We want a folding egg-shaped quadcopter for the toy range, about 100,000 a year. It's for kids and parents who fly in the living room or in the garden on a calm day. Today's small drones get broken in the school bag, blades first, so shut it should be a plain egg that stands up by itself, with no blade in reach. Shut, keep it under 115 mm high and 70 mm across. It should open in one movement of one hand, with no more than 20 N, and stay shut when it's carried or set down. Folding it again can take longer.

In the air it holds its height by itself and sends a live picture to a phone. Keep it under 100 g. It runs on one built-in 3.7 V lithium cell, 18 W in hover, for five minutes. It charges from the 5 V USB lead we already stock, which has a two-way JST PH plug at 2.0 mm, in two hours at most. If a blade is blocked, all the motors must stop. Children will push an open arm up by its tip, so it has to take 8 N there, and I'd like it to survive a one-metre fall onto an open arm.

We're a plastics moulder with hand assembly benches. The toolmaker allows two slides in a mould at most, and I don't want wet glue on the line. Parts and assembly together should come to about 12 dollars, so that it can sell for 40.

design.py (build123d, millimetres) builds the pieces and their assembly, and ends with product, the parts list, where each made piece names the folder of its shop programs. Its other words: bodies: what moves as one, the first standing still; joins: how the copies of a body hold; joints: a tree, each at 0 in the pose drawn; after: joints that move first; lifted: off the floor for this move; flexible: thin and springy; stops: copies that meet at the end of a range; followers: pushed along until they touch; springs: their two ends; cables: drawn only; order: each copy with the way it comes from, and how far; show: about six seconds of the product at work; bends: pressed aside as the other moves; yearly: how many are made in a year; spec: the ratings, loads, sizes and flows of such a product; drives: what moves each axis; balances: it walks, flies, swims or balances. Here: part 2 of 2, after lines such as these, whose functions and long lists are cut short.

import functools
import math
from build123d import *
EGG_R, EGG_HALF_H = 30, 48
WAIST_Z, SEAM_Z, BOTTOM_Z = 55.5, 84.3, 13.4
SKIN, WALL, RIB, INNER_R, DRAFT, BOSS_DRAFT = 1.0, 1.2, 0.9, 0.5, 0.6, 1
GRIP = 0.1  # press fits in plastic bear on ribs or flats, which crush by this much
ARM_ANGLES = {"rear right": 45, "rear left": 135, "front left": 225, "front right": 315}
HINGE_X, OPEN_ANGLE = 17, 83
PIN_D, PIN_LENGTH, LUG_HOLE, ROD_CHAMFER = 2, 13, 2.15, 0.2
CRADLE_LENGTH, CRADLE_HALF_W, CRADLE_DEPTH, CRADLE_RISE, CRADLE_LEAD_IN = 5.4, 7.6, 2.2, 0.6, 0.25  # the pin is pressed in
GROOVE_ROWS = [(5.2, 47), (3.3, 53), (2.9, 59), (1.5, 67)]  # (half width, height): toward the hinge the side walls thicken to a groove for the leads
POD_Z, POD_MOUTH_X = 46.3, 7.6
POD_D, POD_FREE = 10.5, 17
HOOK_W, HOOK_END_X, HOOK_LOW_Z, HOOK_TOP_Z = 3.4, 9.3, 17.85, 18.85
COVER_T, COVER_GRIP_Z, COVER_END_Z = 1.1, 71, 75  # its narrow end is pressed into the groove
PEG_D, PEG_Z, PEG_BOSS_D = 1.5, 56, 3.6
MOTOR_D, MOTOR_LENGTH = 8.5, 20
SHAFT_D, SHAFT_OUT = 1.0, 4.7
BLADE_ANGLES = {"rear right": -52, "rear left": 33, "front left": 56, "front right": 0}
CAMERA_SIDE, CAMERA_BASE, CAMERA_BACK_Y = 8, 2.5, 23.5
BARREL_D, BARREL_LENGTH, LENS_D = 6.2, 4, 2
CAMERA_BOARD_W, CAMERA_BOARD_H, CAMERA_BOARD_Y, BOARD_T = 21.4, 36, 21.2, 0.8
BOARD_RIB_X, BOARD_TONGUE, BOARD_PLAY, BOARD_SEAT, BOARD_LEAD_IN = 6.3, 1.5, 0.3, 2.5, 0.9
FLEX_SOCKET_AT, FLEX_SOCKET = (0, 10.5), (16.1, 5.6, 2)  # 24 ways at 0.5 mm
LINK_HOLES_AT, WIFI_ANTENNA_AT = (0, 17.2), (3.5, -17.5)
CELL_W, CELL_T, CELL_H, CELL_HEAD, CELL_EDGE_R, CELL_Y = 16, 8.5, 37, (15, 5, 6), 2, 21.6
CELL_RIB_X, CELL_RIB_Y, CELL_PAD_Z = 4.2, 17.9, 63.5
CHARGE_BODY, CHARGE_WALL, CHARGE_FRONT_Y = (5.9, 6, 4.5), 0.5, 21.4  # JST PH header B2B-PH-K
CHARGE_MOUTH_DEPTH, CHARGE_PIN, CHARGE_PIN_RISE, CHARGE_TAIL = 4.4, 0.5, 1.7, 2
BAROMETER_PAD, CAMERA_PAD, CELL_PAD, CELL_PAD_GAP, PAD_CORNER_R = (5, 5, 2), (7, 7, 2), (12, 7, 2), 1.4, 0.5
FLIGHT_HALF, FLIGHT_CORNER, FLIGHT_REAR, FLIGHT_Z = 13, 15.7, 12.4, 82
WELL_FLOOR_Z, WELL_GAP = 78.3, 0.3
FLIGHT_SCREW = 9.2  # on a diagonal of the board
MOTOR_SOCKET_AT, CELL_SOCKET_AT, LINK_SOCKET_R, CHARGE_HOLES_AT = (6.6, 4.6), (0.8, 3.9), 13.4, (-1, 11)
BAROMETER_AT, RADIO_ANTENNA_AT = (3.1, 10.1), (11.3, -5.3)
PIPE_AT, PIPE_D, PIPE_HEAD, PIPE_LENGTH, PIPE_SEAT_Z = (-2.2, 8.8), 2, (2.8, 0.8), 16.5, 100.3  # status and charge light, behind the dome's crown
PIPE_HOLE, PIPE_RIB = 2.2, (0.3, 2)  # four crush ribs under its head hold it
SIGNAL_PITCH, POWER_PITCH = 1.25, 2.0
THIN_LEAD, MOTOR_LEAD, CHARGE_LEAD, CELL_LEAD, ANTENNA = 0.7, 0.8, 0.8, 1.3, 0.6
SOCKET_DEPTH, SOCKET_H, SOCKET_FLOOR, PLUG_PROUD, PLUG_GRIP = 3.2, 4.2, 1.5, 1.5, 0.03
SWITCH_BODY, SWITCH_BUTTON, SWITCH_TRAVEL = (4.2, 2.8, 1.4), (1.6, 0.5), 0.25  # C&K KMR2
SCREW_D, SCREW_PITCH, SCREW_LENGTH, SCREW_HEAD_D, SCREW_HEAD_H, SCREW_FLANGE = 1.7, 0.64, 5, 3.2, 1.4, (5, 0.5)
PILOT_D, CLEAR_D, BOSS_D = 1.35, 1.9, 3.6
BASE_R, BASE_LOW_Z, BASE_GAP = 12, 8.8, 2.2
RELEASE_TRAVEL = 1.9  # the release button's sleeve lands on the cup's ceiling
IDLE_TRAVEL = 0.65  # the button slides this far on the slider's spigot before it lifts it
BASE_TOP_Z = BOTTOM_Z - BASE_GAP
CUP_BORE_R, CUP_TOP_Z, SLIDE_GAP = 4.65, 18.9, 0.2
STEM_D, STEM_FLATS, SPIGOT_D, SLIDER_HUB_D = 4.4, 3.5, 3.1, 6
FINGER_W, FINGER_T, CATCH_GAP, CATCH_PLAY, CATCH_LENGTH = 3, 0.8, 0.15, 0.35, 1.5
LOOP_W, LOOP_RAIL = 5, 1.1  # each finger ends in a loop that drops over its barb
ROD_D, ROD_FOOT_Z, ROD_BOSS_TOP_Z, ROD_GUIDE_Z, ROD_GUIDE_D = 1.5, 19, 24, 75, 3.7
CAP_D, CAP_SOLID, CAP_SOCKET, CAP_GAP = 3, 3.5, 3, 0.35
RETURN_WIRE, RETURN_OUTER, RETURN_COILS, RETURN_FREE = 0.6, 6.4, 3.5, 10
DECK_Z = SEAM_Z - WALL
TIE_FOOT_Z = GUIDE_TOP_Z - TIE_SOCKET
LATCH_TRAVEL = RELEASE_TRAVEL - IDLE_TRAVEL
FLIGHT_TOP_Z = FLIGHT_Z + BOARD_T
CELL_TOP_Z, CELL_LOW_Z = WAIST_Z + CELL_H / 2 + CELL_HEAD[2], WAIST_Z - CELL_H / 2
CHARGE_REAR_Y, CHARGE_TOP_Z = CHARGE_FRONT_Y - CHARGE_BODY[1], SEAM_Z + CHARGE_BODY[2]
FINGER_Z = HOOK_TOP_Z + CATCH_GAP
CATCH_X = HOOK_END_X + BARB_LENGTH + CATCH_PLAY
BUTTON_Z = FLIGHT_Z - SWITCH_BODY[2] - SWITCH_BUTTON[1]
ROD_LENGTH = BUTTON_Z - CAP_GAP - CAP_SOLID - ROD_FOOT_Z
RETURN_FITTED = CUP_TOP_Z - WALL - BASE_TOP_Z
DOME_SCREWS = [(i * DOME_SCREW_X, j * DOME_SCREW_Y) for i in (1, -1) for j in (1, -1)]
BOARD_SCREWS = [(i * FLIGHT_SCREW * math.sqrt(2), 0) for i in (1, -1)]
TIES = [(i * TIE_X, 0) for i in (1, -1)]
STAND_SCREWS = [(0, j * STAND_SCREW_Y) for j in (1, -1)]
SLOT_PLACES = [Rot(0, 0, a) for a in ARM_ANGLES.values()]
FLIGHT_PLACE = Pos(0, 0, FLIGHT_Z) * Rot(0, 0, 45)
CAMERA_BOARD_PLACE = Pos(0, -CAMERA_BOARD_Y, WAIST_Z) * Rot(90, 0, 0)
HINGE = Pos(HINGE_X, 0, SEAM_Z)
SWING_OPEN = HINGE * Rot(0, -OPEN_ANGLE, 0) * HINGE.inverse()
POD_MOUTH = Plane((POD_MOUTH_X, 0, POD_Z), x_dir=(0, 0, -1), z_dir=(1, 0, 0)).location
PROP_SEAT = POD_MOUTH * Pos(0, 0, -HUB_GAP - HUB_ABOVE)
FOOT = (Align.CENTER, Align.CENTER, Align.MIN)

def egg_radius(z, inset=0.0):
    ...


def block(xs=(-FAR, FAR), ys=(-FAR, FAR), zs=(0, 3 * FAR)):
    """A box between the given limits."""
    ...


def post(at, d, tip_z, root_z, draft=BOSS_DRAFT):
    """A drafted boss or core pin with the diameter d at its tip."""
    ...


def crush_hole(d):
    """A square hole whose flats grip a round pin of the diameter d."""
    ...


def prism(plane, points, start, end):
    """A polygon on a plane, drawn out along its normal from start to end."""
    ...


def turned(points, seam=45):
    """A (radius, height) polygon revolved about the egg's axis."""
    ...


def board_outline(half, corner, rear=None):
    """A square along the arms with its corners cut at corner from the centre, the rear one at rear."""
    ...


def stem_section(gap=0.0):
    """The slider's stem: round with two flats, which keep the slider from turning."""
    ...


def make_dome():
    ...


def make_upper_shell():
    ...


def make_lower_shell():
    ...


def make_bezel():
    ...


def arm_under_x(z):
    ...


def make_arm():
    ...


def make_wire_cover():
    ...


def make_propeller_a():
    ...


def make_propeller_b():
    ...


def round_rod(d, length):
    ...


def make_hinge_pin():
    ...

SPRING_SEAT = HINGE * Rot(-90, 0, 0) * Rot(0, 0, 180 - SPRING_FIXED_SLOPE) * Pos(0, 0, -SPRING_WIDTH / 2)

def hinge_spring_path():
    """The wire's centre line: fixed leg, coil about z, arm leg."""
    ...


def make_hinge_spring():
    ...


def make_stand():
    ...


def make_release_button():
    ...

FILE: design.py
@functools.cache
def make_latch_slider():
    loop_x, tip_x, top_z = HOOK_END_X - CATCH_PLAY, CATCH_X + CATCH_LENGTH, FINGER_Z + FINGER_T
    with BuildPart() as finger:
        with BuildSketch(Plane.XY.offset(FINGER_Z)):
            Rectangle(loop_x, FINGER_W, align=(Align.MIN, Align.CENTER))
            with Locations((tip_x, 0)):
                RectangleRounded(tip_x - loop_x + CATCH_LENGTH, LOOP_W + 2 * LOOP_RAIL, INNER_R, align=(Align.MAX, Align.CENTER))
            with Locations((CATCH_X, 0)):
                RectangleRounded(CATCH_X - loop_x, LOOP_W, 0.2, align=(Align.MAX, Align.CENTER), mode=Mode.SUBTRACT)
        extrude(amount=FINGER_T)
        add(prism(Plane.XZ, [(tip_x - 0.6, FINGER_Z), (tip_x, FINGER_Z), (tip_x, FINGER_Z + 0.3)], -LOOP_W, LOOP_W), mode=Mode.SUBTRACT)
    with BuildPart() as slider:
        with BuildSketch(Plane.XY.offset(CUP_TOP_Z)):
            add(stem_section())
        extrude(amount=BASE_TOP_Z + IDLE_TRAVEL - CUP_TOP_Z, taper=DRAFT)
        add(post((0, 0), SPIGOT_D, BASE_LOW_Z, BASE_TOP_Z + IDLE_TRAVEL, DRAFT))
        add(post((0, 0), SLIDER_HUB_D, CUP_TOP_Z, top_z))
        add(post((0, 0), BOSS_D, ROD_BOSS_TOP_Z, top_z))
        with PolarLocations(0, 4):
            add(finger.part)
        add(post((0, 0), PILOT_D - 0.1, BASE_LOW_Z + SCREW_LENGTH + 1, BASE_LOW_Z), mode=Mode.SUBTRACT)
        with BuildSketch(Plane.XY.offset(ROD_BOSS_TOP_Z)):
            add(crush_hole(ROD_D))
        extrude(amount=ROD_FOOT_Z - ROD_BOSS_TOP_Z, mode=Mode.SUBTRACT)
        add(post((0, 0), ROD_D - 0.3, ROD_BOSS_TOP_Z - 0.5, ROD_BOSS_TOP_Z, 45), mode=Mode.SUBTRACT)
    return slider.part


def make_push_rod():
    return round_rod(ROD_D, ROD_LENGTH)


def make_rod_cap():
    with BuildPart() as cap:
        with Locations((0, 0, -CAP_SOCKET)):
            Cylinder(CAP_D / 2, CAP_SOCKET + CAP_SOLID, align=FOOT)
        fillet(cap.edges().group_by(Axis.Z)[-1], INNER_R)
        with BuildSketch():
            Circle((ROD_D - GRIP) / 2)
        extrude(amount=-CAP_SOCKET, mode=Mode.SUBTRACT)
    return cap.part


def make_return_spring():
    with BuildPart() as spring:
        Cylinder(RETURN_OUTER / 2, RETURN_FITTED, align=FOOT)
        Hole(RETURN_OUTER / 2 - RETURN_WIRE)
    return spring.part


# ---- Boards and pads
FLIGHT_OUTLINE = board_outline(FLIGHT_HALF, FLIGHT_CORNER, FLIGHT_REAR)
FLIGHT_HOLES = [(FLIGHT_SCREW, -FLIGHT_SCREW), (-FLIGHT_SCREW, FLIGHT_SCREW)]
TONGUE_HALF_W = BOARD_RIB_X - SKIN / 2 - 0.75
CAMERA_BOARD_END = [(CAMERA_BOARD_W / 2, CAMERA_BOARD_H / 2), (TONGUE_HALF_W + 0.5, CAMERA_BOARD_H / 2), (TONGUE_HALF_W, CAMERA_BOARD_H / 2 + BOARD_TONGUE)]
CAMERA_BOARD_HALF = [*CAMERA_BOARD_END, *((-x, y) for x, y in reversed(CAMERA_BOARD_END))]
CAMERA_OUTLINE = [*CAMERA_BOARD_HALF, *((-x, -y) for x, y in CAMERA_BOARD_HALF)]


def make_flight_board():
    with BuildPart() as board:
        with BuildSketch():
            Polygon(*FLIGHT_OUTLINE, align=None)
            with Locations(FLIGHT_HOLES):
                Circle(CLEAR_D / 2, mode=Mode.SUBTRACT)
        extrude(amount=BOARD_T)
    return board.part


def make_camera_board():
    with BuildPart() as board:
        with BuildSketch():
            Polygon(*CAMERA_OUTLINE, align=None)
        extrude(amount=BOARD_T)
    return board.part


def foam_pad(width, depth, thickness):
    with BuildPart() as pad:
        with BuildSketch():
            RectangleRounded(width, depth, PAD_CORNER_R)
        extrude(amount=thickness)
    return pad.part


def make_barometer_pad():
    return foam_pad(*BAROMETER_PAD)


def make_camera_pad():
    return foam_pad(*CAMERA_PAD)


def make_cell_pad():
    return foam_pad(*CELL_PAD)


# ---- Bought parts
def make_motor_can():
    with BuildPart() as can:
        Cylinder(MOTOR_D / 2, MOTOR_LENGTH, align=FOOT)
        chamfer(can.edges().filter_by(GeomType.CIRCLE), 0.3)
        Hole(SHAFT_D / 2 + 0.02, MOTOR_LENGTH - 3)
    return can.part


def make_motor_shaft():
    with BuildPart() as shaft:
        with Locations((0, 0, -SHAFT_OUT)):
            Cylinder(SHAFT_D / 2, SHAFT_OUT + MOTOR_LENGTH - 3, align=FOOT)
        chamfer(shaft.edges().filter_by(GeomType.CIRCLE), 0.1)
    return shaft.part


def make_cell():
    width, thickness, height = CELL_HEAD
    with BuildPart() as cell:
        with BuildSketch():
            RectangleRounded(CELL_W, CELL_T, CELL_EDGE_R)
        extrude(amount=CELL_H)
        fillet(cell.edges().filter_by(Plane.XY), 0.8)
        with BuildSketch(Plane.XY.offset(CELL_H - 1)):
            with Locations((0, (thickness - CELL_T) / 2 + 0.1)):
                RectangleRounded(width, thickness, CELL_EDGE_R - 0.1)
        extrude(amount=height + 1)
    return cell.part


def make_camera():
    with BuildPart() as camera:
        Box(CAMERA_SIDE, CAMERA_SIDE, CAMERA_BASE, align=FOOT)
        Cylinder(BARREL_D / 2, CAMERA_BASE + BARREL_LENGTH, align=FOOT)
        chamfer(camera.edges().group_by(Axis.Z)[-1], 0.25)
        with Locations((0, 0, CAMERA_BASE + BARREL_LENGTH)):
            CounterSinkHole(LENS_D / 2 - 0.3, LENS_D / 2 + 0.1, 0.6)
    return camera.part


def make_charge_socket():
    width, depth, height = CHARGE_BODY
    half = width / 2
    with BuildPart() as socket:
        add(block((-half, half), (-depth, 0), (0, height)))
        add(block((CHARGE_WALL - half, half - CHARGE_WALL), (-CHARGE_MOUTH_DEPTH, 0), (CHARGE_WALL, height - CHARGE_WALL)), mode=Mode.SUBTRACT)
        add(block((-CHARGE_WALL, CHARGE_WALL), (-CHARGE_MOUTH_DEPTH, 0), (0, CHARGE_WALL)), mode=Mode.SUBTRACT)  # keyway
        with Locations([(x, -depth - CHARGE_TAIL, CHARGE_PIN_RISE) for x in (-POWER_PITCH / 2, POWER_PITCH / 2)]):
            Box(CHARGE_PIN, depth + CHARGE_TAIL - 1, CHARGE_PIN, align=(Align.CENTER, Align.MIN, Align.CENTER))
    return socket.part


def make_light_pipe():
    with BuildPart() as pipe:
        Cylinder(PIPE_HEAD[0] / 2, PIPE_HEAD[1], align=FOOT)
        fillet(pipe.edges().group_by(Axis.Z)[-1], 0.6)
        add(round_rod(PIPE_D, PIPE_LENGTH + PIPE_HEAD[1] / 2).moved(Pos(0, 0, -PIPE_LENGTH)))
        with PolarLocations(0, 2, angular_range=180):
            Box(PIPE_HOLE + GRIP, *PIPE_RIB, align=(Align.CENTER, Align.CENTER, Align.MAX))
    return pipe.part


def plug_body(ways, pitch, less=0.0):
    """A plug's section with its key."""
    with BuildSketch() as section:
        Rectangle((ways - 1) * pitch + 2 - less, SOCKET_DEPTH - 1.2 - less)
        with Locations((0, SOCKET_DEPTH / 2 - 0.6)):
            Rectangle(0.8, 0.6)
    return section.sketch


def socket(ways, pitch):
    with BuildPart() as body:
        Box((ways - 1) * pitch + 3, SOCKET_DEPTH, SOCKET_H, align=FOOT)
        with BuildSketch(Plane.XY.offset(SOCKET_FLOOR)):
            add(plug_body(ways, pitch, PLUG_GRIP))
        extrude(amount=SOCKET_H, mode=Mode.SUBTRACT)
    return body.part


def plug(ways, pitch, lead_d):
    with BuildPart() as body:
        with BuildSketch(Plane.XY.offset(SOCKET_FLOOR)):
            add(plug_body(ways, pitch))
        extrude(amount=SOCKET_H + PLUG_PROUD - SOCKET_FLOOR)
        with Locations((0, 0, SOCKET_H + PLUG_PROUD - 0.8)):
            Box((ways - 1) * pitch + 3, SOCKET_DEPTH - 1.2, 0.8, align=FOOT)
        with Locations((0, 0, SOCKET_H + PLUG_PROUD)), GridLocations(pitch, 0, ways, 1):
            Hole(lead_d / 2 + 0.05)
    return body.part


def make_motor_socket():
    return socket(2, SIGNAL_PITCH)


def make_motor_plug():
    return plug(2, SIGNAL_PITCH, MOTOR_LEAD)


def make_link_socket():
    return socket(4, SIGNAL_PITCH)


def make_link_plug():
    return plug(4, SIGNAL_PITCH, THIN_LEAD)


def make_cell_socket():
    return socket(2, POWER_PITCH)


def make_cell_plug():
    return plug(2, POWER_PITCH, CELL_LEAD)


def make_flex_socket():
    width, depth, height = FLEX_SOCKET
    with BuildPart() as body:
        Box(width, depth, height, align=FOOT)
        add(block((-6.3, 6.3), (-depth, 0.5), (0.8, 1.15)), mode=Mode.SUBTRACT)
    return body.part


def make_switch_body():
    with BuildPart() as body:
        Box(*SWITCH_BODY, align=FOOT)
        with Locations((0, 0, SWITCH_BODY[2])):
            Hole(SWITCH_BUTTON[0] / 2 + 0.03, 0.7 + SWITCH_TRAVEL)
    return body.part


def make_switch_button():
    with BuildPart() as button:
        with Locations((0, 0, SWITCH_BODY[2] - 0.7)):
            Cylinder(SWITCH_BUTTON[0] / 2, SWITCH_BUTTON[1] + 0.7, align=FOOT)
    return button.part


def make_screw():
    with BuildPart() as screw:
        add(turned([(0, -SCREW_LENGTH), (0.15, -SCREW_LENGTH), (SCREW_D / 2, 1.36 - SCREW_LENGTH), (SCREW_D / 2, 0), (SCREW_HEAD_D / 2, 0), (SCREW_HEAD_D / 2, 0.8), (1.1, SCREW_HEAD_H), (0, SCREW_HEAD_H)]))
        with BuildSketch(Plane.XY.offset(SCREW_HEAD_H)):
            Rectangle(1.8, 0.4)
            Rectangle(0.4, 1.8)
        extrude(amount=-0.8, mode=Mode.SUBTRACT)
    return screw.part


def make_flange_screw():
    with BuildPart() as screw:
        add(make_screw())
        Cylinder(SCREW_FLANGE[0] / 2, SCREW_FLANGE[1], align=FOOT)
    return screw.part


# ---- Where the copies stand
ARM_PLACES = [place * SWING_OPEN for place in SLOT_PLACES]
PROP_PLACES = {name: place * PROP_SEAT * Rot(0, 0, BLADE_ANGLES[name]) for name, place in zip(ARM_ANGLES, ARM_PLACES)}
FLIGHT_TOP = FLIGHT_PLACE * Pos(0, 0, BOARD_T)
MOTOR_SOCKET_SPOTS = [Rot(0, 0, 90 * k) * Pos(*MOTOR_SOCKET_AT) for k in range(4)]
CELL_SOCKET_SPOT = Pos(*CELL_SOCKET_AT)
LINK_SOCKET_SPOT = Rot(0, 0, -45) * Pos(0, -LINK_SOCKET_R)
CHARGE_HOLES_SPOT = Rot(0, 0, -45) * Pos(*CHARGE_HOLES_AT)
LIGHTS_SPOT = Rot(0, 0, -45) * Pos(*PIPE_AT)
SWITCH_PLACE = FLIGHT_PLACE * Rot(180, 0, 0)
CAMERA_BOARD_TOP = CAMERA_BOARD_PLACE * Pos(0, 0, BOARD_T)
STAND_PLACE = Rot(0, 0, 45)

if __name__ == "__main__":
    arm, cover, pin, spring, screw = make_arm(), make_wire_cover(), make_hinge_pin(), make_hinge_spring(), make_screw()
    can, shaft, prop_a, prop_b = make_motor_can(), make_motor_shaft(), make_propeller_a(), make_propeller_b()
    motor_socket, motor_plug, cell_pad = make_motor_socket(), make_motor_plug(), make_cell_pad()
    assembly = Compound(children=[
        Location() * make_upper_shell(),  # Upper shell-1
        Location() * make_lower_shell(),  # Lower shell-1
        Location() * make_dome(),  # Dome-1
        Location() * make_bezel(),  # Lens bezel-1
        *[place * arm for place in ARM_PLACES],  # Arm
        *[place * cover for place in ARM_PLACES],  # Wire cover
        *[place * POD_MOUTH * can for place in ARM_PLACES],  # Motor can
        *[place * POD_MOUTH * shaft for place in ARM_PLACES],  # Motor shaft
        *[PROP_PLACES[name] * prop_a for name in ("rear left", "front right")],  # Propeller A
        *[PROP_PLACES[name] * prop_b for name in ("rear right", "front left")],  # Propeller B
        *[place * HINGE * Rot(90, 0, 0) * Pos(0, 0, -PIN_LENGTH / 2) * pin for place in SLOT_PLACES],  # Hinge pin
        *[place * SPRING_SEAT * spring for place in SLOT_PLACES],  # Hinge spring
        STAND_PLACE * make_stand(),  # Stand-1
        Location() * make_release_button(),  # Release button-1
        STAND_PLACE * make_latch_slider(),  # Latch slider-1
        Pos(0, 0, ROD_FOOT_Z) * make_push_rod(),  # Push rod-1
        Pos(0, 0, ROD_FOOT_Z + ROD_LENGTH) * make_rod_cap(),  # Rod cap-1
        Pos(0, 0, BASE_TOP_Z) * make_return_spring(),  # Return spring-1
        FLIGHT_PLACE * make_flight_board(),  # Flight board-1
        FLIGHT_PLACE * Pos(*BAROMETER_AT, WELL_FLOOR_Z + WALL - FLIGHT_Z) * make_barometer_pad(),  # Barometer pad-1
        SWITCH_PLACE * make_switch_body(),  # Switch body-1
        SWITCH_PLACE * make_switch_button(),  # Switch button-1
        *[FLIGHT_TOP * spot * motor_socket for spot in MOTOR_SOCKET_SPOTS],  # Motor socket
        *[FLIGHT_TOP * spot * motor_plug for spot in MOTOR_SOCKET_SPOTS],  # Motor plug
        FLIGHT_TOP * CELL_SOCKET_SPOT * make_cell_socket(),  # Cell socket-1
        FLIGHT_TOP * CELL_SOCKET_SPOT * make_cell_plug(),  # Cell plug-1
        FLIGHT_TOP * LINK_SOCKET_SPOT * make_link_socket(),  # Link socket-1
        FLIGHT_TOP * LINK_SOCKET_SPOT * make_link_plug(),  # Link plug-1
        CAMERA_BOARD_PLACE * make_camera_board(),  # Camera board-1
        CAMERA_BOARD_TOP * Pos(*FLEX_SOCKET_AT) * make_flex_socket(),  # Flex socket-1
        CAMERA_BOARD_TOP * make_camera_pad(),  # Camera pad-1
        Pos(0, -CAMERA_BACK_Y, WAIST_Z) * Rot(90, 0, 0) * make_camera(),  # Camera-1
        Pos(0, CELL_Y, CELL_LOW_Z) * make_cell(),  # Cell-1
        Pos(0, CELL_Y, CELL_LOW_Z - CELL_PAD[2]) * cell_pad,  # Cell pad-1
        Pos(0, CELL_Y + CELL_T / 2, CELL_PAD_Z) * Rot(-90, 0, 0) * cell_pad,  # Cell pad-2
        Pos(*PIPE_AT, PIPE_SEAT_Z) * make_light_pipe(),  # Light pipe-1
        Pos(0, CHARGE_FRONT_Y, SEAM_Z) * make_charge_socket(),  # Charge socket-1
        *[Pos(*at, FLIGHT_TOP_Z) * screw for at in BOARD_SCREWS],  # Screw
        *[Pos(*at, DECK_Z) * Rot(180, 0, 0) * screw for at in DOME_SCREWS],  # Screw
        *[Pos(*at, TIE_FOOT_Z - WALL) * Rot(180, 0, 0) * screw for at in TIES],  # Screw
        *[Pos(*at, BOTTOM_Z - WALL) * Rot(180, 0, 0) * screw for at in STAND_SCREWS],  # Screw
        Pos(0, 0, BASE_LOW_Z) * Rot(180, 0, 0) * make_flange_screw(),  # Flange screw-1
    ])


def point(place, x=0.0, y=0.0, z=0.0):
    return [round(v, 3) for v in (place * Pos(x, y, z)).position]


def way(place, x, y, z):
    return [round(v, 4) for v in ((place * Pos(x, y, z)).position - place.position).normalized()]


def run(body, place, *stations):
    """Points and headings of a cable, given in the frame of place."""
    return [[body, point(place, *at), way(place, *heading)] for at, heading in stations]


UP, DOWN, HERE = (0, 0, 1), (0, 0, -1), Location()
SPIN = [-1, 1, -1, 1]  # anticlockwise from above is 1
PLUG_TOP_Z, CONTACT_Z = FLIGHT_TOP_Z + SOCKET_H + PLUG_PROUD, FLIGHT_TOP_Z + SOCKET_FLOOR


def motor_lead(k, side):
    """From the motor's end cap under the wire cover, past the peg, over the spring and in a slack loop down to the plug.
    The red lead is on plus where the rotor turns anticlockwise; the other two motors come with their plugs wired the other way."""
    def channel(z, y):
        x = lambda z: (egg_radius(z, WALL) + arm_under_x(z) + COVER_T) / 2
        return (x(z), side * y, z), (x(z + 0.5) - x(z - 0.5), 0, 1)
    x, y, rise_y = MOTOR_SOCKET_AT[0] + side * SIGNAL_PITCH / 2, MOTOR_SOCKET_AT[1], side * 0.42 - 0.6
    loop, cap_x = (y - rise_y) / 2, POD_MOUTH_X + MOTOR_LENGTH
    in_arm = run(f"arm {k + 1}", ARM_PLACES[k], ((cap_x, side * 1.5, POD_Z + 0.5), (1, 0, 1.5)), ((cap_x + 0.55, side * 0.45, POD_Z + POD_D / 2 - 0.3), (0.05, 0, 1)),
                 channel(PEG_Z, 2.25), channel(GROOVE_ROWS[2][1] + 3, 0.6), channel(COVER_END_Z, 0.45), ((HINGE_X + 4.5, side * 0.45, SEAM_Z - 0.8), (-0.55, 0, 1)))
    in_dome = run("frame", SLOT_PLACES[k], ((x + 3, rise_y, SEAM_Z + 1.7), (-1, 0, 0)), ((x, rise_y, PLUG_TOP_Z + 0.5), UP),
                  ((x, rise_y + loop, PLUG_TOP_Z + 0.5 + loop), (0, 1, 0)), ((x, y, PLUG_TOP_Z + 0.5), DOWN), ((x, y, CONTACT_Z), DOWN))
    return {"d": MOTOR_LEAD, "finish": "red plastic" if side == SPIN[k] else "blue plastic", "through": in_arm + in_dome}


def cell_lead(side):
    """From the protection circuit up through the well's rear corner, and past the light pipe to the plug."""
    x, y, _ = point(FLIGHT_TOP * CELL_SOCKET_SPOT, side * POWER_PITCH / 2)
    start_x, start_y, rise_y, start_z = side * 3.2, CELL_Y - CELL_T / 2 + 0.2, FLIGHT_REAR + 0.8, CELL_TOP_Z - 2
    span = (x - start_x, y - rise_y, 0)
    top = ((x + start_x) / 2 + min(side, 0) * 1.4, (y + rise_y) / 2, PLUG_TOP_Z + 0.5 + math.hypot(*span) / 2)
    return {"d": CELL_LEAD, "finish": "red plastic" if side > 0 else "black plastic", "through": run(
        "frame", HERE, ((start_x, start_y, start_z), (0, -1, 0)), ((start_x, rise_y, start_z + start_y - rise_y), UP), ((start_x, rise_y, PLUG_TOP_Z + 0.5), UP),
        (top, span), ((x, y, PLUG_TOP_Z + 0.5), DOWN), ((x, y, CONTACT_Z), DOWN))}


def charge_lead(side):
    x, y, z = side * POWER_PITCH / 2, CHARGE_REAR_Y - CHARGE_TAIL + 0.3, SEAM_Z + CHARGE_PIN_RISE
    hole = point(FLIGHT_TOP * CHARGE_HOLES_SPOT, x)
    return {"d": CHARGE_LEAD, "finish": "red plastic" if side > 0 else "black plastic", "through": run("frame", HERE, ((x, y, z), (0, -1, 0)), (hole, DOWN))}


def link_lead(k, colour):
    x, y, z = point(CAMERA_BOARD_PLACE, LINK_HOLES_AT[0] + (k - 1.5) * SIGNAL_PITCH, LINK_HOLES_AT[1])
    loop = 2.5
    return {"d": THIN_LEAD, "finish": f"{colour} plastic", "through": run(
        "frame", HERE, ((x, y, z), (0, 1, 0)), ((x, y + loop, z + loop), UP), ((x, -LINK_SOCKET_R - 2 * loop, PLUG_TOP_Z), UP),
        ((x, -LINK_SOCKET_R - loop, PLUG_TOP_Z + loop), (0, 1, 0)), ((x, -LINK_SOCKET_R, PLUG_TOP_Z), DOWN), ((x, -LINK_SOCKET_R, CONTACT_Z), DOWN))}


def antennas():
    """Two quarter-wave wires: one curls under the dome; the other runs on from the camera board's lower edge, down the front panel and clear of all copper."""
    x, y, z = point(FLIGHT_TOP, *RADIO_ANTENNA_AT)
    radio = run("frame", HERE, ((x, y, z), UP), ((x - 0.3, y - 1, z + 8), (-0.1, -0.3, 1)), ((4, -2, z + 15), (-1, -0.4, 0.2)), ((-6, -5, z + 14.5), (-1, -0.2, -0.3)))
    x, y, z = point(CAMERA_BOARD_TOP, *WIFI_ANTENNA_AT)
    along_panel = lambda x, z: ((x, -math.sqrt(egg_radius(z, SKIN + 1) ** 2 - x ** 2), z), (-0.25, egg_radius(z + 0.5) - egg_radius(z - 0.5), -1))
    wifi = run("frame", HERE, ((x, y, z), (0, -1, 0)), ((x, y - 1.9, z - 2), DOWN), along_panel(x - 1.5, 28), along_panel(0, 16.3))
    return [{"d": ANTENNA, "finish": "white plastic", "through": through} for through in (radio, wifi)]


ARMS = range(1, 5)
ARM_ENTRY = (CRADLE_RISE + PIN_D / 2 + 0.1, 8)  # height over its place, and length of the inward move
PROPS = ["Propeller B-1", "Propeller A-1", "Propeller B-2", "Propeller A-2"]
STOW = [-angle for angle in BLADE_ANGLES.values()]
BLACK = "#1b1b1e plastic"
MOTOR = "brushed coreless motor 8520, 3.7 V 7 W, 17000 rpm/V, 0.33 ohm"
SWITCH = "tact switch KMR2, 1.2 N, 32 V 50 mA"
moulded = lambda folder, material="ABS", finish=BLACK: {"folder": folder, "material": material, "finish": finish}
connector = lambda name, grams: {"bought": name, "material": "PA6", "finish": "white plastic", "grams": grams}
each_arm = lambda value: {f"hinge {k}": value for k in ARMS}
each_rotor = lambda turns: {f"rotor {k}": STOW[k - 1] + 360 * turns * SPIN[k - 1] for k in ARMS}


def arm_steps(k):
    place, hinge = ARM_PLACES[k - 1], SLOT_PLACES[k - 1]
    below = way(place, -1, 0, 0)
    return {"group": f"arm {k}", "steps": [
        {"put": [f"Arm-{k}"]},
        # The motor comes with its plug: its leads slide along the pod's long slit and are laid into the open groove
        {"put": [f"Motor can-{k}", f"Motor shaft-{k}"], "from": below, "travel": 25},
        {"put": [f"Wire cover-{k}"], "from": below, "travel": 25},
        {"put": [f"Hinge spring-{k}"], "from": below, "travel": 15},
        {"put": [f"Hinge pin-{k}"], "from": way(hinge, 0, 1, 0), "travel": 15}]}


product = {
    "name": "Folding egg quadcopter",
    "yearly": 100000,
    "pieces": {
        "Upper shell": moulded("upper_shell"),
        "Lower shell": moulded("lower_shell"),
        "Dome": moulded("dome"),
        "Lens bezel": moulded("lens_bezel"),
        "Arm": moulded("arm"),
        "Wire cover": moulded("wire_cover"),
        "Propeller A": moulded("propeller_a", "PP"),
        "Propeller B": moulded("propeller_b", "PP"),
        "Stand": moulded("stand"),
        "Release button": moulded("release_button"),
        "Latch slider": moulded("latch_slider", "acetal (POM)"),
        "Rod cap": moulded("rod_cap", "silicone", "light grey silicone"),  # 70 Shore A
        "Hinge pin": {"folder": "hinge_pin", "material": "stainless steel 304", "finish": "stainless steel"},
        "Push rod": {"folder": "push_rod", "material": "stainless steel 304", "finish": "stainless steel"},
        "Hinge spring": {"folder": "hinge_spring", "material": "stainless spring steel 301", "finish": "stainless steel", "flexible": True},
        "Return spring": {"folder": "return_spring", "material": "spring steel", "finish": "steel"},
        "Flight board": {"folder": "flight_board", "material": "FR4", "finish": "green"},
        "Camera board": {"folder": "camera_board", "material": "FR4", "finish": "blue"},
        "Barometer pad": {"folder": "barometer_pad", "material": "foam", "finish": "dark grey foam"},
        "Camera pad": {"folder": "camera_pad", "material": "foam", "finish": "dark grey foam"},
        "Cell pad": {"folder": "cell_pad", "material": "foam", "finish": "dark grey foam"},
        "Motor can": {"bought": MOTOR, "material": "steel", "finish": "nickel", "grams": 4.85},
        "Motor shaft": {"bought": MOTOR, "material": "steel", "finish": "steel", "grams": 0.13},
        "Cell": {"bought": "lithium polymer pouch cell 851640, 3.7 V 420 mAh 30C, with 12 A protection circuit and thermistor", "finish": "aluminium", "grams": 11},
        "Camera": {"bought": "camera module OV2640 with JPEG encoder, 2.8 V and 1.2 V, on a 24-way flexible cable", "finish": "black plastic", "grams": 0.6},
        "Switch body": {"bought": SWITCH, "finish": "steel", "grams": 0.04},
        "Switch button": {"bought": SWITCH, "finish": "black plastic", "grams": 0.01},
        "Motor socket": connector("PicoBlade header 53047, 2 ways, 2.5 A", 0.06),
        "Motor plug": connector("PicoBlade plug 51021, 2 ways, 2.5 A with AWG 26", 0.05),
        "Link socket": connector("PicoBlade header 53047, 4 ways, 1 A", 0.1),
        "Link plug": connector("PicoBlade plug 51021, 4 ways, 1 A", 0.09),
        "Cell socket": connector("BT2.0 header, 2 ways, 9 A steady and 15 A peak", 0.25),
        "Cell plug": connector("BT2.0 plug, 2 ways, 9 A steady and 15 A peak", 0.25),
        "Charge socket": connector("JST PH header B2B-PH-K, 2 ways at 2.0 mm, 2 A", 0.15),
        "Flex socket": connector("FPC socket FH12, 24 ways at 0.5 mm", 0.3),
        "Light pipe": {"bought": "press-fit light pipe 2 x 16.5", "material": "PC", "finish": "clear", "grams": 0.07},
        "Screw": {"bought": "TAPPING 1.7x5"},
        "Flange screw": {"bought": "flange-head tapping screw 1.7 x 5, head 5", "material": "steel", "finish": "zinc steel", "grams": 0.17,
                         "threads": [{"male": True, "d": SCREW_D, "pitch": -SCREW_PITCH, "from": [0, 0, 0], "to": [0, 0, -SCREW_LENGTH]}]},
    },
    "bodies": {
        "frame": ["Upper shell-1"],
        **{f"arm {k}": [f"Arm-{k}", f"Wire cover-{k}", f"Motor can-{k}"] for k in ARMS},
        **{f"rotor {k}": [f"Motor shaft-{k}", PROPS[k - 1]] for k in ARMS},
        "release button": ["Release button-1"],
        "slider": ["Latch slider-1", "Push rod-1", "Rod cap-1", "Flange screw-1"],
        "button": ["Switch button-1"],
    },

    "joins": [
        ["Lower shell-1", "Upper shell-1", "snap"],
        *([f"Hinge pin-{k}", "Upper shell-1", "press"] for k in ARMS),
        ["Camera board-1", "Upper shell-1", "press"],
        ["Lens bezel-1", "Camera-1", "press"],
        ["Light pipe-1", "Dome-1", "press"],
        ["Push rod-1", "Latch slider-1", "press"],
        ["Rod cap-1", "Push rod-1", "press"],
        *([f"Motor can-{k}", f"Arm-{k}", "snap"] for k in ARMS),
        *([f"Motor can-{k}", f"Arm-{k}", "press"] for k in ARMS),
        *([f"Wire cover-{k}", f"Arm-{k}", "press"] for k in ARMS),
        *([PROPS[k - 1], f"Motor shaft-{k}", "press"] for k in ARMS),
        *([f"Motor socket-{k}", "Flight board-1", "solder"] for k in ARMS),
        *([f"Motor plug-{k}", f"Motor socket-{k}", "press"] for k in ARMS),
        *([copy, "Flight board-1", "solder"] for copy in ("Cell socket-1", "Link socket-1", "Switch body-1")),
        ["Cell plug-1", "Cell socket-1", "press"],
        ["Link plug-1", "Link socket-1", "press"],
        ["Flex socket-1", "Camera board-1", "solder"],
        # The open-cell pads are self-adhesive, the camera's on both faces
        ["Barometer pad-1", "Upper shell-1", "glue"],
        ["Camera pad-1", "Camera board-1", "glue"],
        ["Camera pad-1", "Camera-1", "glue"],
        *([f"Cell pad-{k}", "Cell-1", "glue"] for k in (1, 2)),
    ],
    "joints": [
        *({"name": f"hinge {k}", "type": "hinge", "on": "frame", "moves": f"arm {k}", "at": point(place * HINGE), "axis": way(place, 0, 1, 0),
           "range": [0, OPEN_ANGLE], "after": {f"rotor {k}": STOW[k - 1], "release": RELEASE_TRAVEL}} for k, place in zip(ARMS, SLOT_PLACES)),
        *({"name": f"rotor {k}", "type": "hinge", "on": f"arm {k}", "moves": f"rotor {k}", "at": point(place * POD_MOUTH), "axis": way(place, 1, 0, 0)} for k, place in zip(ARMS, ARM_PLACES)),
        {"name": "release", "type": "slide", "on": "frame", "moves": "release button", "at": [0, 0, CUP_TOP_Z], "axis": [0, 0, 1], "range": [0, RELEASE_TRAVEL], "lifted": True},
        {"name": "latch", "type": "slide", "on": "frame", "moves": "slider", "at": [0, 0, CUP_TOP_Z], "axis": [0, 0, 1], "range": [0, LATCH_TRAVEL]},
        {"name": "power", "type": "slide", "on": "frame", "moves": "button", "at": [0, 0, BUTTON_Z], "axis": [0, 0, 1], "range": [0, SWITCH_TRAVEL]},
    ],
    # The release button lifts the slider by its shoulder, and the return spring draws it down again by the screw's flange
    "followers": [
        {"joint": "latch", "between": ["Latch slider-1", "Release button-1"], "toward": -1},
        {"joint": "power", "between": ["Switch button-1", "Rod cap-1"], "toward": -1},
    ],
    "bends": [["Rod cap-1", "Switch button-1"], ["Rod cap-1", "Switch body-1"]],
    "stops": [
        *({"joint": f"hinge {k}", "at": 0, "between": [f"Arm-{k}", "Upper shell-1"]} for k in ARMS),
        *({"joint": f"hinge {k}", "at": OPEN_ANGLE, "between": [f"Arm-{k}", "Lower shell-1"]} for k in ARMS),
        {"joint": "latch", "at": 0, "between": ["Latch slider-1", "Lower shell-1"]},
        {"joint": "release", "at": 0, "between": ["Release button-1", "Flange screw-1"]},
        {"joint": "release", "at": RELEASE_TRAVEL, "between": ["Release button-1", "Lower shell-1"]},
    ],
    "springs": [
        *({"copy": f"Hinge spring-{k}", "from": ["frame", point(place * SPRING_SEAT, *(hinge_spring_path() @ 0))],
           "to": [f"arm {k}", point(place * SPRING_SEAT, *(hinge_spring_path() @ 1))]} for k, place in zip(ARMS, SLOT_PLACES)),
        {"copy": "Return spring-1", "from": ["release button", [0, 0, BASE_TOP_Z]], "to": ["frame", [0, 0, BASE_TOP_Z + RETURN_FITTED]]},
    ],
    # Direct drive: 0.56 N mm/A. 1.1 N mm and 0.27 N of thrust at 39,000 rpm take 2.1 A at 3.0 V; the drivers' limit of 2.5 A gives the peak.
    # The cell's path has 65 and each motor's 67 milliohms: thrust is 1.65 times the weight from a full cell, and 1.4 times from one that rests at 3.7 V.
    # The cell puts the centre of mass 2.4 aft; trimming that out costs 5 percent.
    "drives": [{"joint": f"rotor {k}", "by": [f"Motor can-{k}", f"Motor shaft-{k}"], "rated": 0.0011, "peak": 0.0013, "speed": 39000 * 6} for k in ARMS],
    "balances": True,
    # Rails
    #   VBAT  3.7 V from the cell through its protection, 4.9 A in hover and 10.4 A at most: two AWG 22 leads, cell plug J1. The throttle is held back before it sags under 3.1 V.
    #   +3V0  3.0 V, 40 mA, from the flight board's regulator: processor, inertial sensor, barometer, radio, lights.
    #   +3V3  3.3 V, 430 mA at most, from the camera board's converter, and over 3.0 V at the lowest VBAT: Wi-Fi processor and the camera's regulators.
    #   +2V8  2.8 V, 20 mA, and +1V2, 1.2 V, 50 mA, from these regulators: camera.
    #   VUSB  5 V, 0.3 A from a stock USB lead with a JST PH plug, through the charge socket and two leads to J8 and the charger U6, which fills the cell in 95 minutes.
    # Loads and inputs
    #   Motors 1 to 4: 1.55 A each in hover, switched by Q1 to Q4 (5 A) with a flyback diode; two AWG 26 leads over each hinge to J2 to J5.
    #   The processor reads each motor's shunt, R13 to R16, in every pulse and holds it to 2.5 A. A blade that is blocked or folded in reaches that at a quarter of full duty, and all four are cut.
    #   Camera board: VBAT, ground, enable and serial line, four leads to J6. Camera: flexible cable to the flex socket.
    #   Inertial sensor, barometer, lights and power switch sit on the flight board. A press of one second switches on or off, and a shorter one does nothing.
    #   After three seconds Q5 holds the processor in reset, which cuts the drives whatever its program does.
    "cables": [
        *(motor_lead(k, side) for k in range(4) for side in (1, -1)),
        *(lead(side) for lead in (cell_lead, charge_lead) for side in (1, -1)),
        *(link_lead(k, colour) for k, colour in enumerate(("red", "black", "yellow", "white"))),
        {"d": 0.2, "finish": "#c8781e plastic", "through": run("frame", CAMERA_BOARD_TOP, ((0, CAMERA_SIDE / 2, CAMERA_BACK_Y + 0.3 - CAMERA_BOARD_Y - BOARD_T), (0, 1, 0)),
                                                              ((0, FLEX_SOCKET_AT[1] - FLEX_SOCKET[1] / 2, 1), (0, 1, 0)), ((0, FLEX_SOCKET_AT[1] + 0.5, 1), (0, 1, 0)))},
        *antennas(),
    ],
    "order": [
        *(arm_steps(k) for k in ARMS),
        {"group": "flight board", "steps": [
            {"put": ["Flight board-1"]},
            {"put": ["Switch body-1", "Switch button-1"], "from": DOWN, "travel": 5},
            {"put": [*(f"Motor socket-{k}" for k in ARMS), "Cell socket-1", "Link socket-1"], "from": UP, "travel": 8}]},
        {"group": "camera", "steps": [
            {"put": ["Camera board-1"]},
            {"put": ["Flex socket-1", "Camera pad-1"], "from": [0, -1, 0], "travel": 8},
            {"put": ["Camera-1"], "from": [0, -1, 0], "travel": 10},
            {"put": ["Lens bezel-1"], "from": [0, -1, 0], "travel": 10}]},
        {"group": "cell", "steps": [
            {"put": ["Cell-1"]},
            {"put": ["Cell pad-1"], "from": DOWN, "travel": 5},
            {"put": ["Cell pad-2"], "from": [0, 1, 0], "travel": 5}]},
        {"group": "lower half", "steps": [
            {"put": ["Lower shell-1"]},
            {"put": ["Latch slider-1"], "from": UP, "travel": 55},
            {"put": ["Return spring-1"], "from": DOWN, "travel": 10},
            {"put": ["Release button-1"], "from": DOWN, "travel": 12},
            {"put": ["Flange screw-1"], "from": DOWN, "travel": 16},
            {"put": ["Stand-1"], "from": DOWN, "travel": 12},
            {"put": ["Screw-9", "Screw-10"], "from": DOWN, "travel": 16},
            {"put": ["Push rod-1"], "from": UP, "travel": 46},
            {"put": ["Rod cap-1"], "from": UP, "travel": 8}]},
        {"put": ["Upper shell-1"]},
        {"put": ["Barometer pad-1"], "from": UP, "travel": 12},
        {"put": ["@flight board"], "from": UP, "travel": 12},
        {"put": ["Screw-1", "Screw-2"], "from": UP, "travel": 12},
        # Each arm slides inward just above its cradles, which runs the spring's leg down the ramp, and is then pressed home
        *({"put": [f"@arm {k}"], "path": [[0, 0, ARM_ENTRY[0]], [ARM_ENTRY[1] * v for v in way(place, 1, 0, 0)], [0, 0, 30]]} for k, place in zip(ARMS, SLOT_PLACES)),
        {"put": [f"Motor plug-{k}" for k in ARMS], "from": UP, "travel": 12},
        # Their squeezed pads wedge cell and camera board into the bays, and keep them there until the lower half is on
        {"put": ["@cell"], "from": DOWN, "travel": 56},
        {"put": ["@camera"], "from": DOWN, "travel": 52},
        {"put": ["Cell plug-1", "Link plug-1", "Charge socket-1"], "from": UP, "travel": 12},
        {"put": ["Dome-1"], "from": UP, "travel": 20},
        {"put": [f"Screw-{k}" for k in range(3, 7)], "from": DOWN, "travel": 62},
        {"put": ["Light pipe-1"], "from": UP, "travel": 22},
        {"put": ["@lower half"], "from": DOWN, "travel": 56},
        {"put": ["Screw-7", "Screw-8"], "from": DOWN, "travel": 32},
        *({"put": [PROPS[k - 1]], "from": way(place, -1, 0, 0), "travel": 5} for k, place in zip(ARMS, ARM_PLACES)),
    ],
    "show": [
        {"move": each_rotor(4), "seconds": 1.5, "steady": True},
        {"move": {"release": RELEASE_TRAVEL}, "seconds": 0.2},
        {"move": each_arm(OPEN_ANGLE), "seconds": 1.2},
        {"move": {"release": 0}, "seconds": 0.5},
        {"move": {"release": RELEASE_TRAVEL}, "seconds": 0.4},
        {"move": each_arm(0), "seconds": 0.6},
        {"move": {"release": 0}, "seconds": 0.2},
        {"move": each_rotor(10), "seconds": 1.8, "steady": True},
    ],
    "spec": {"grams": 80, "size": [None, None, WAIST_Z + EGG_HALF_H], "volts": 3.7, "watts": 18, "run_hours": 0.085},
}
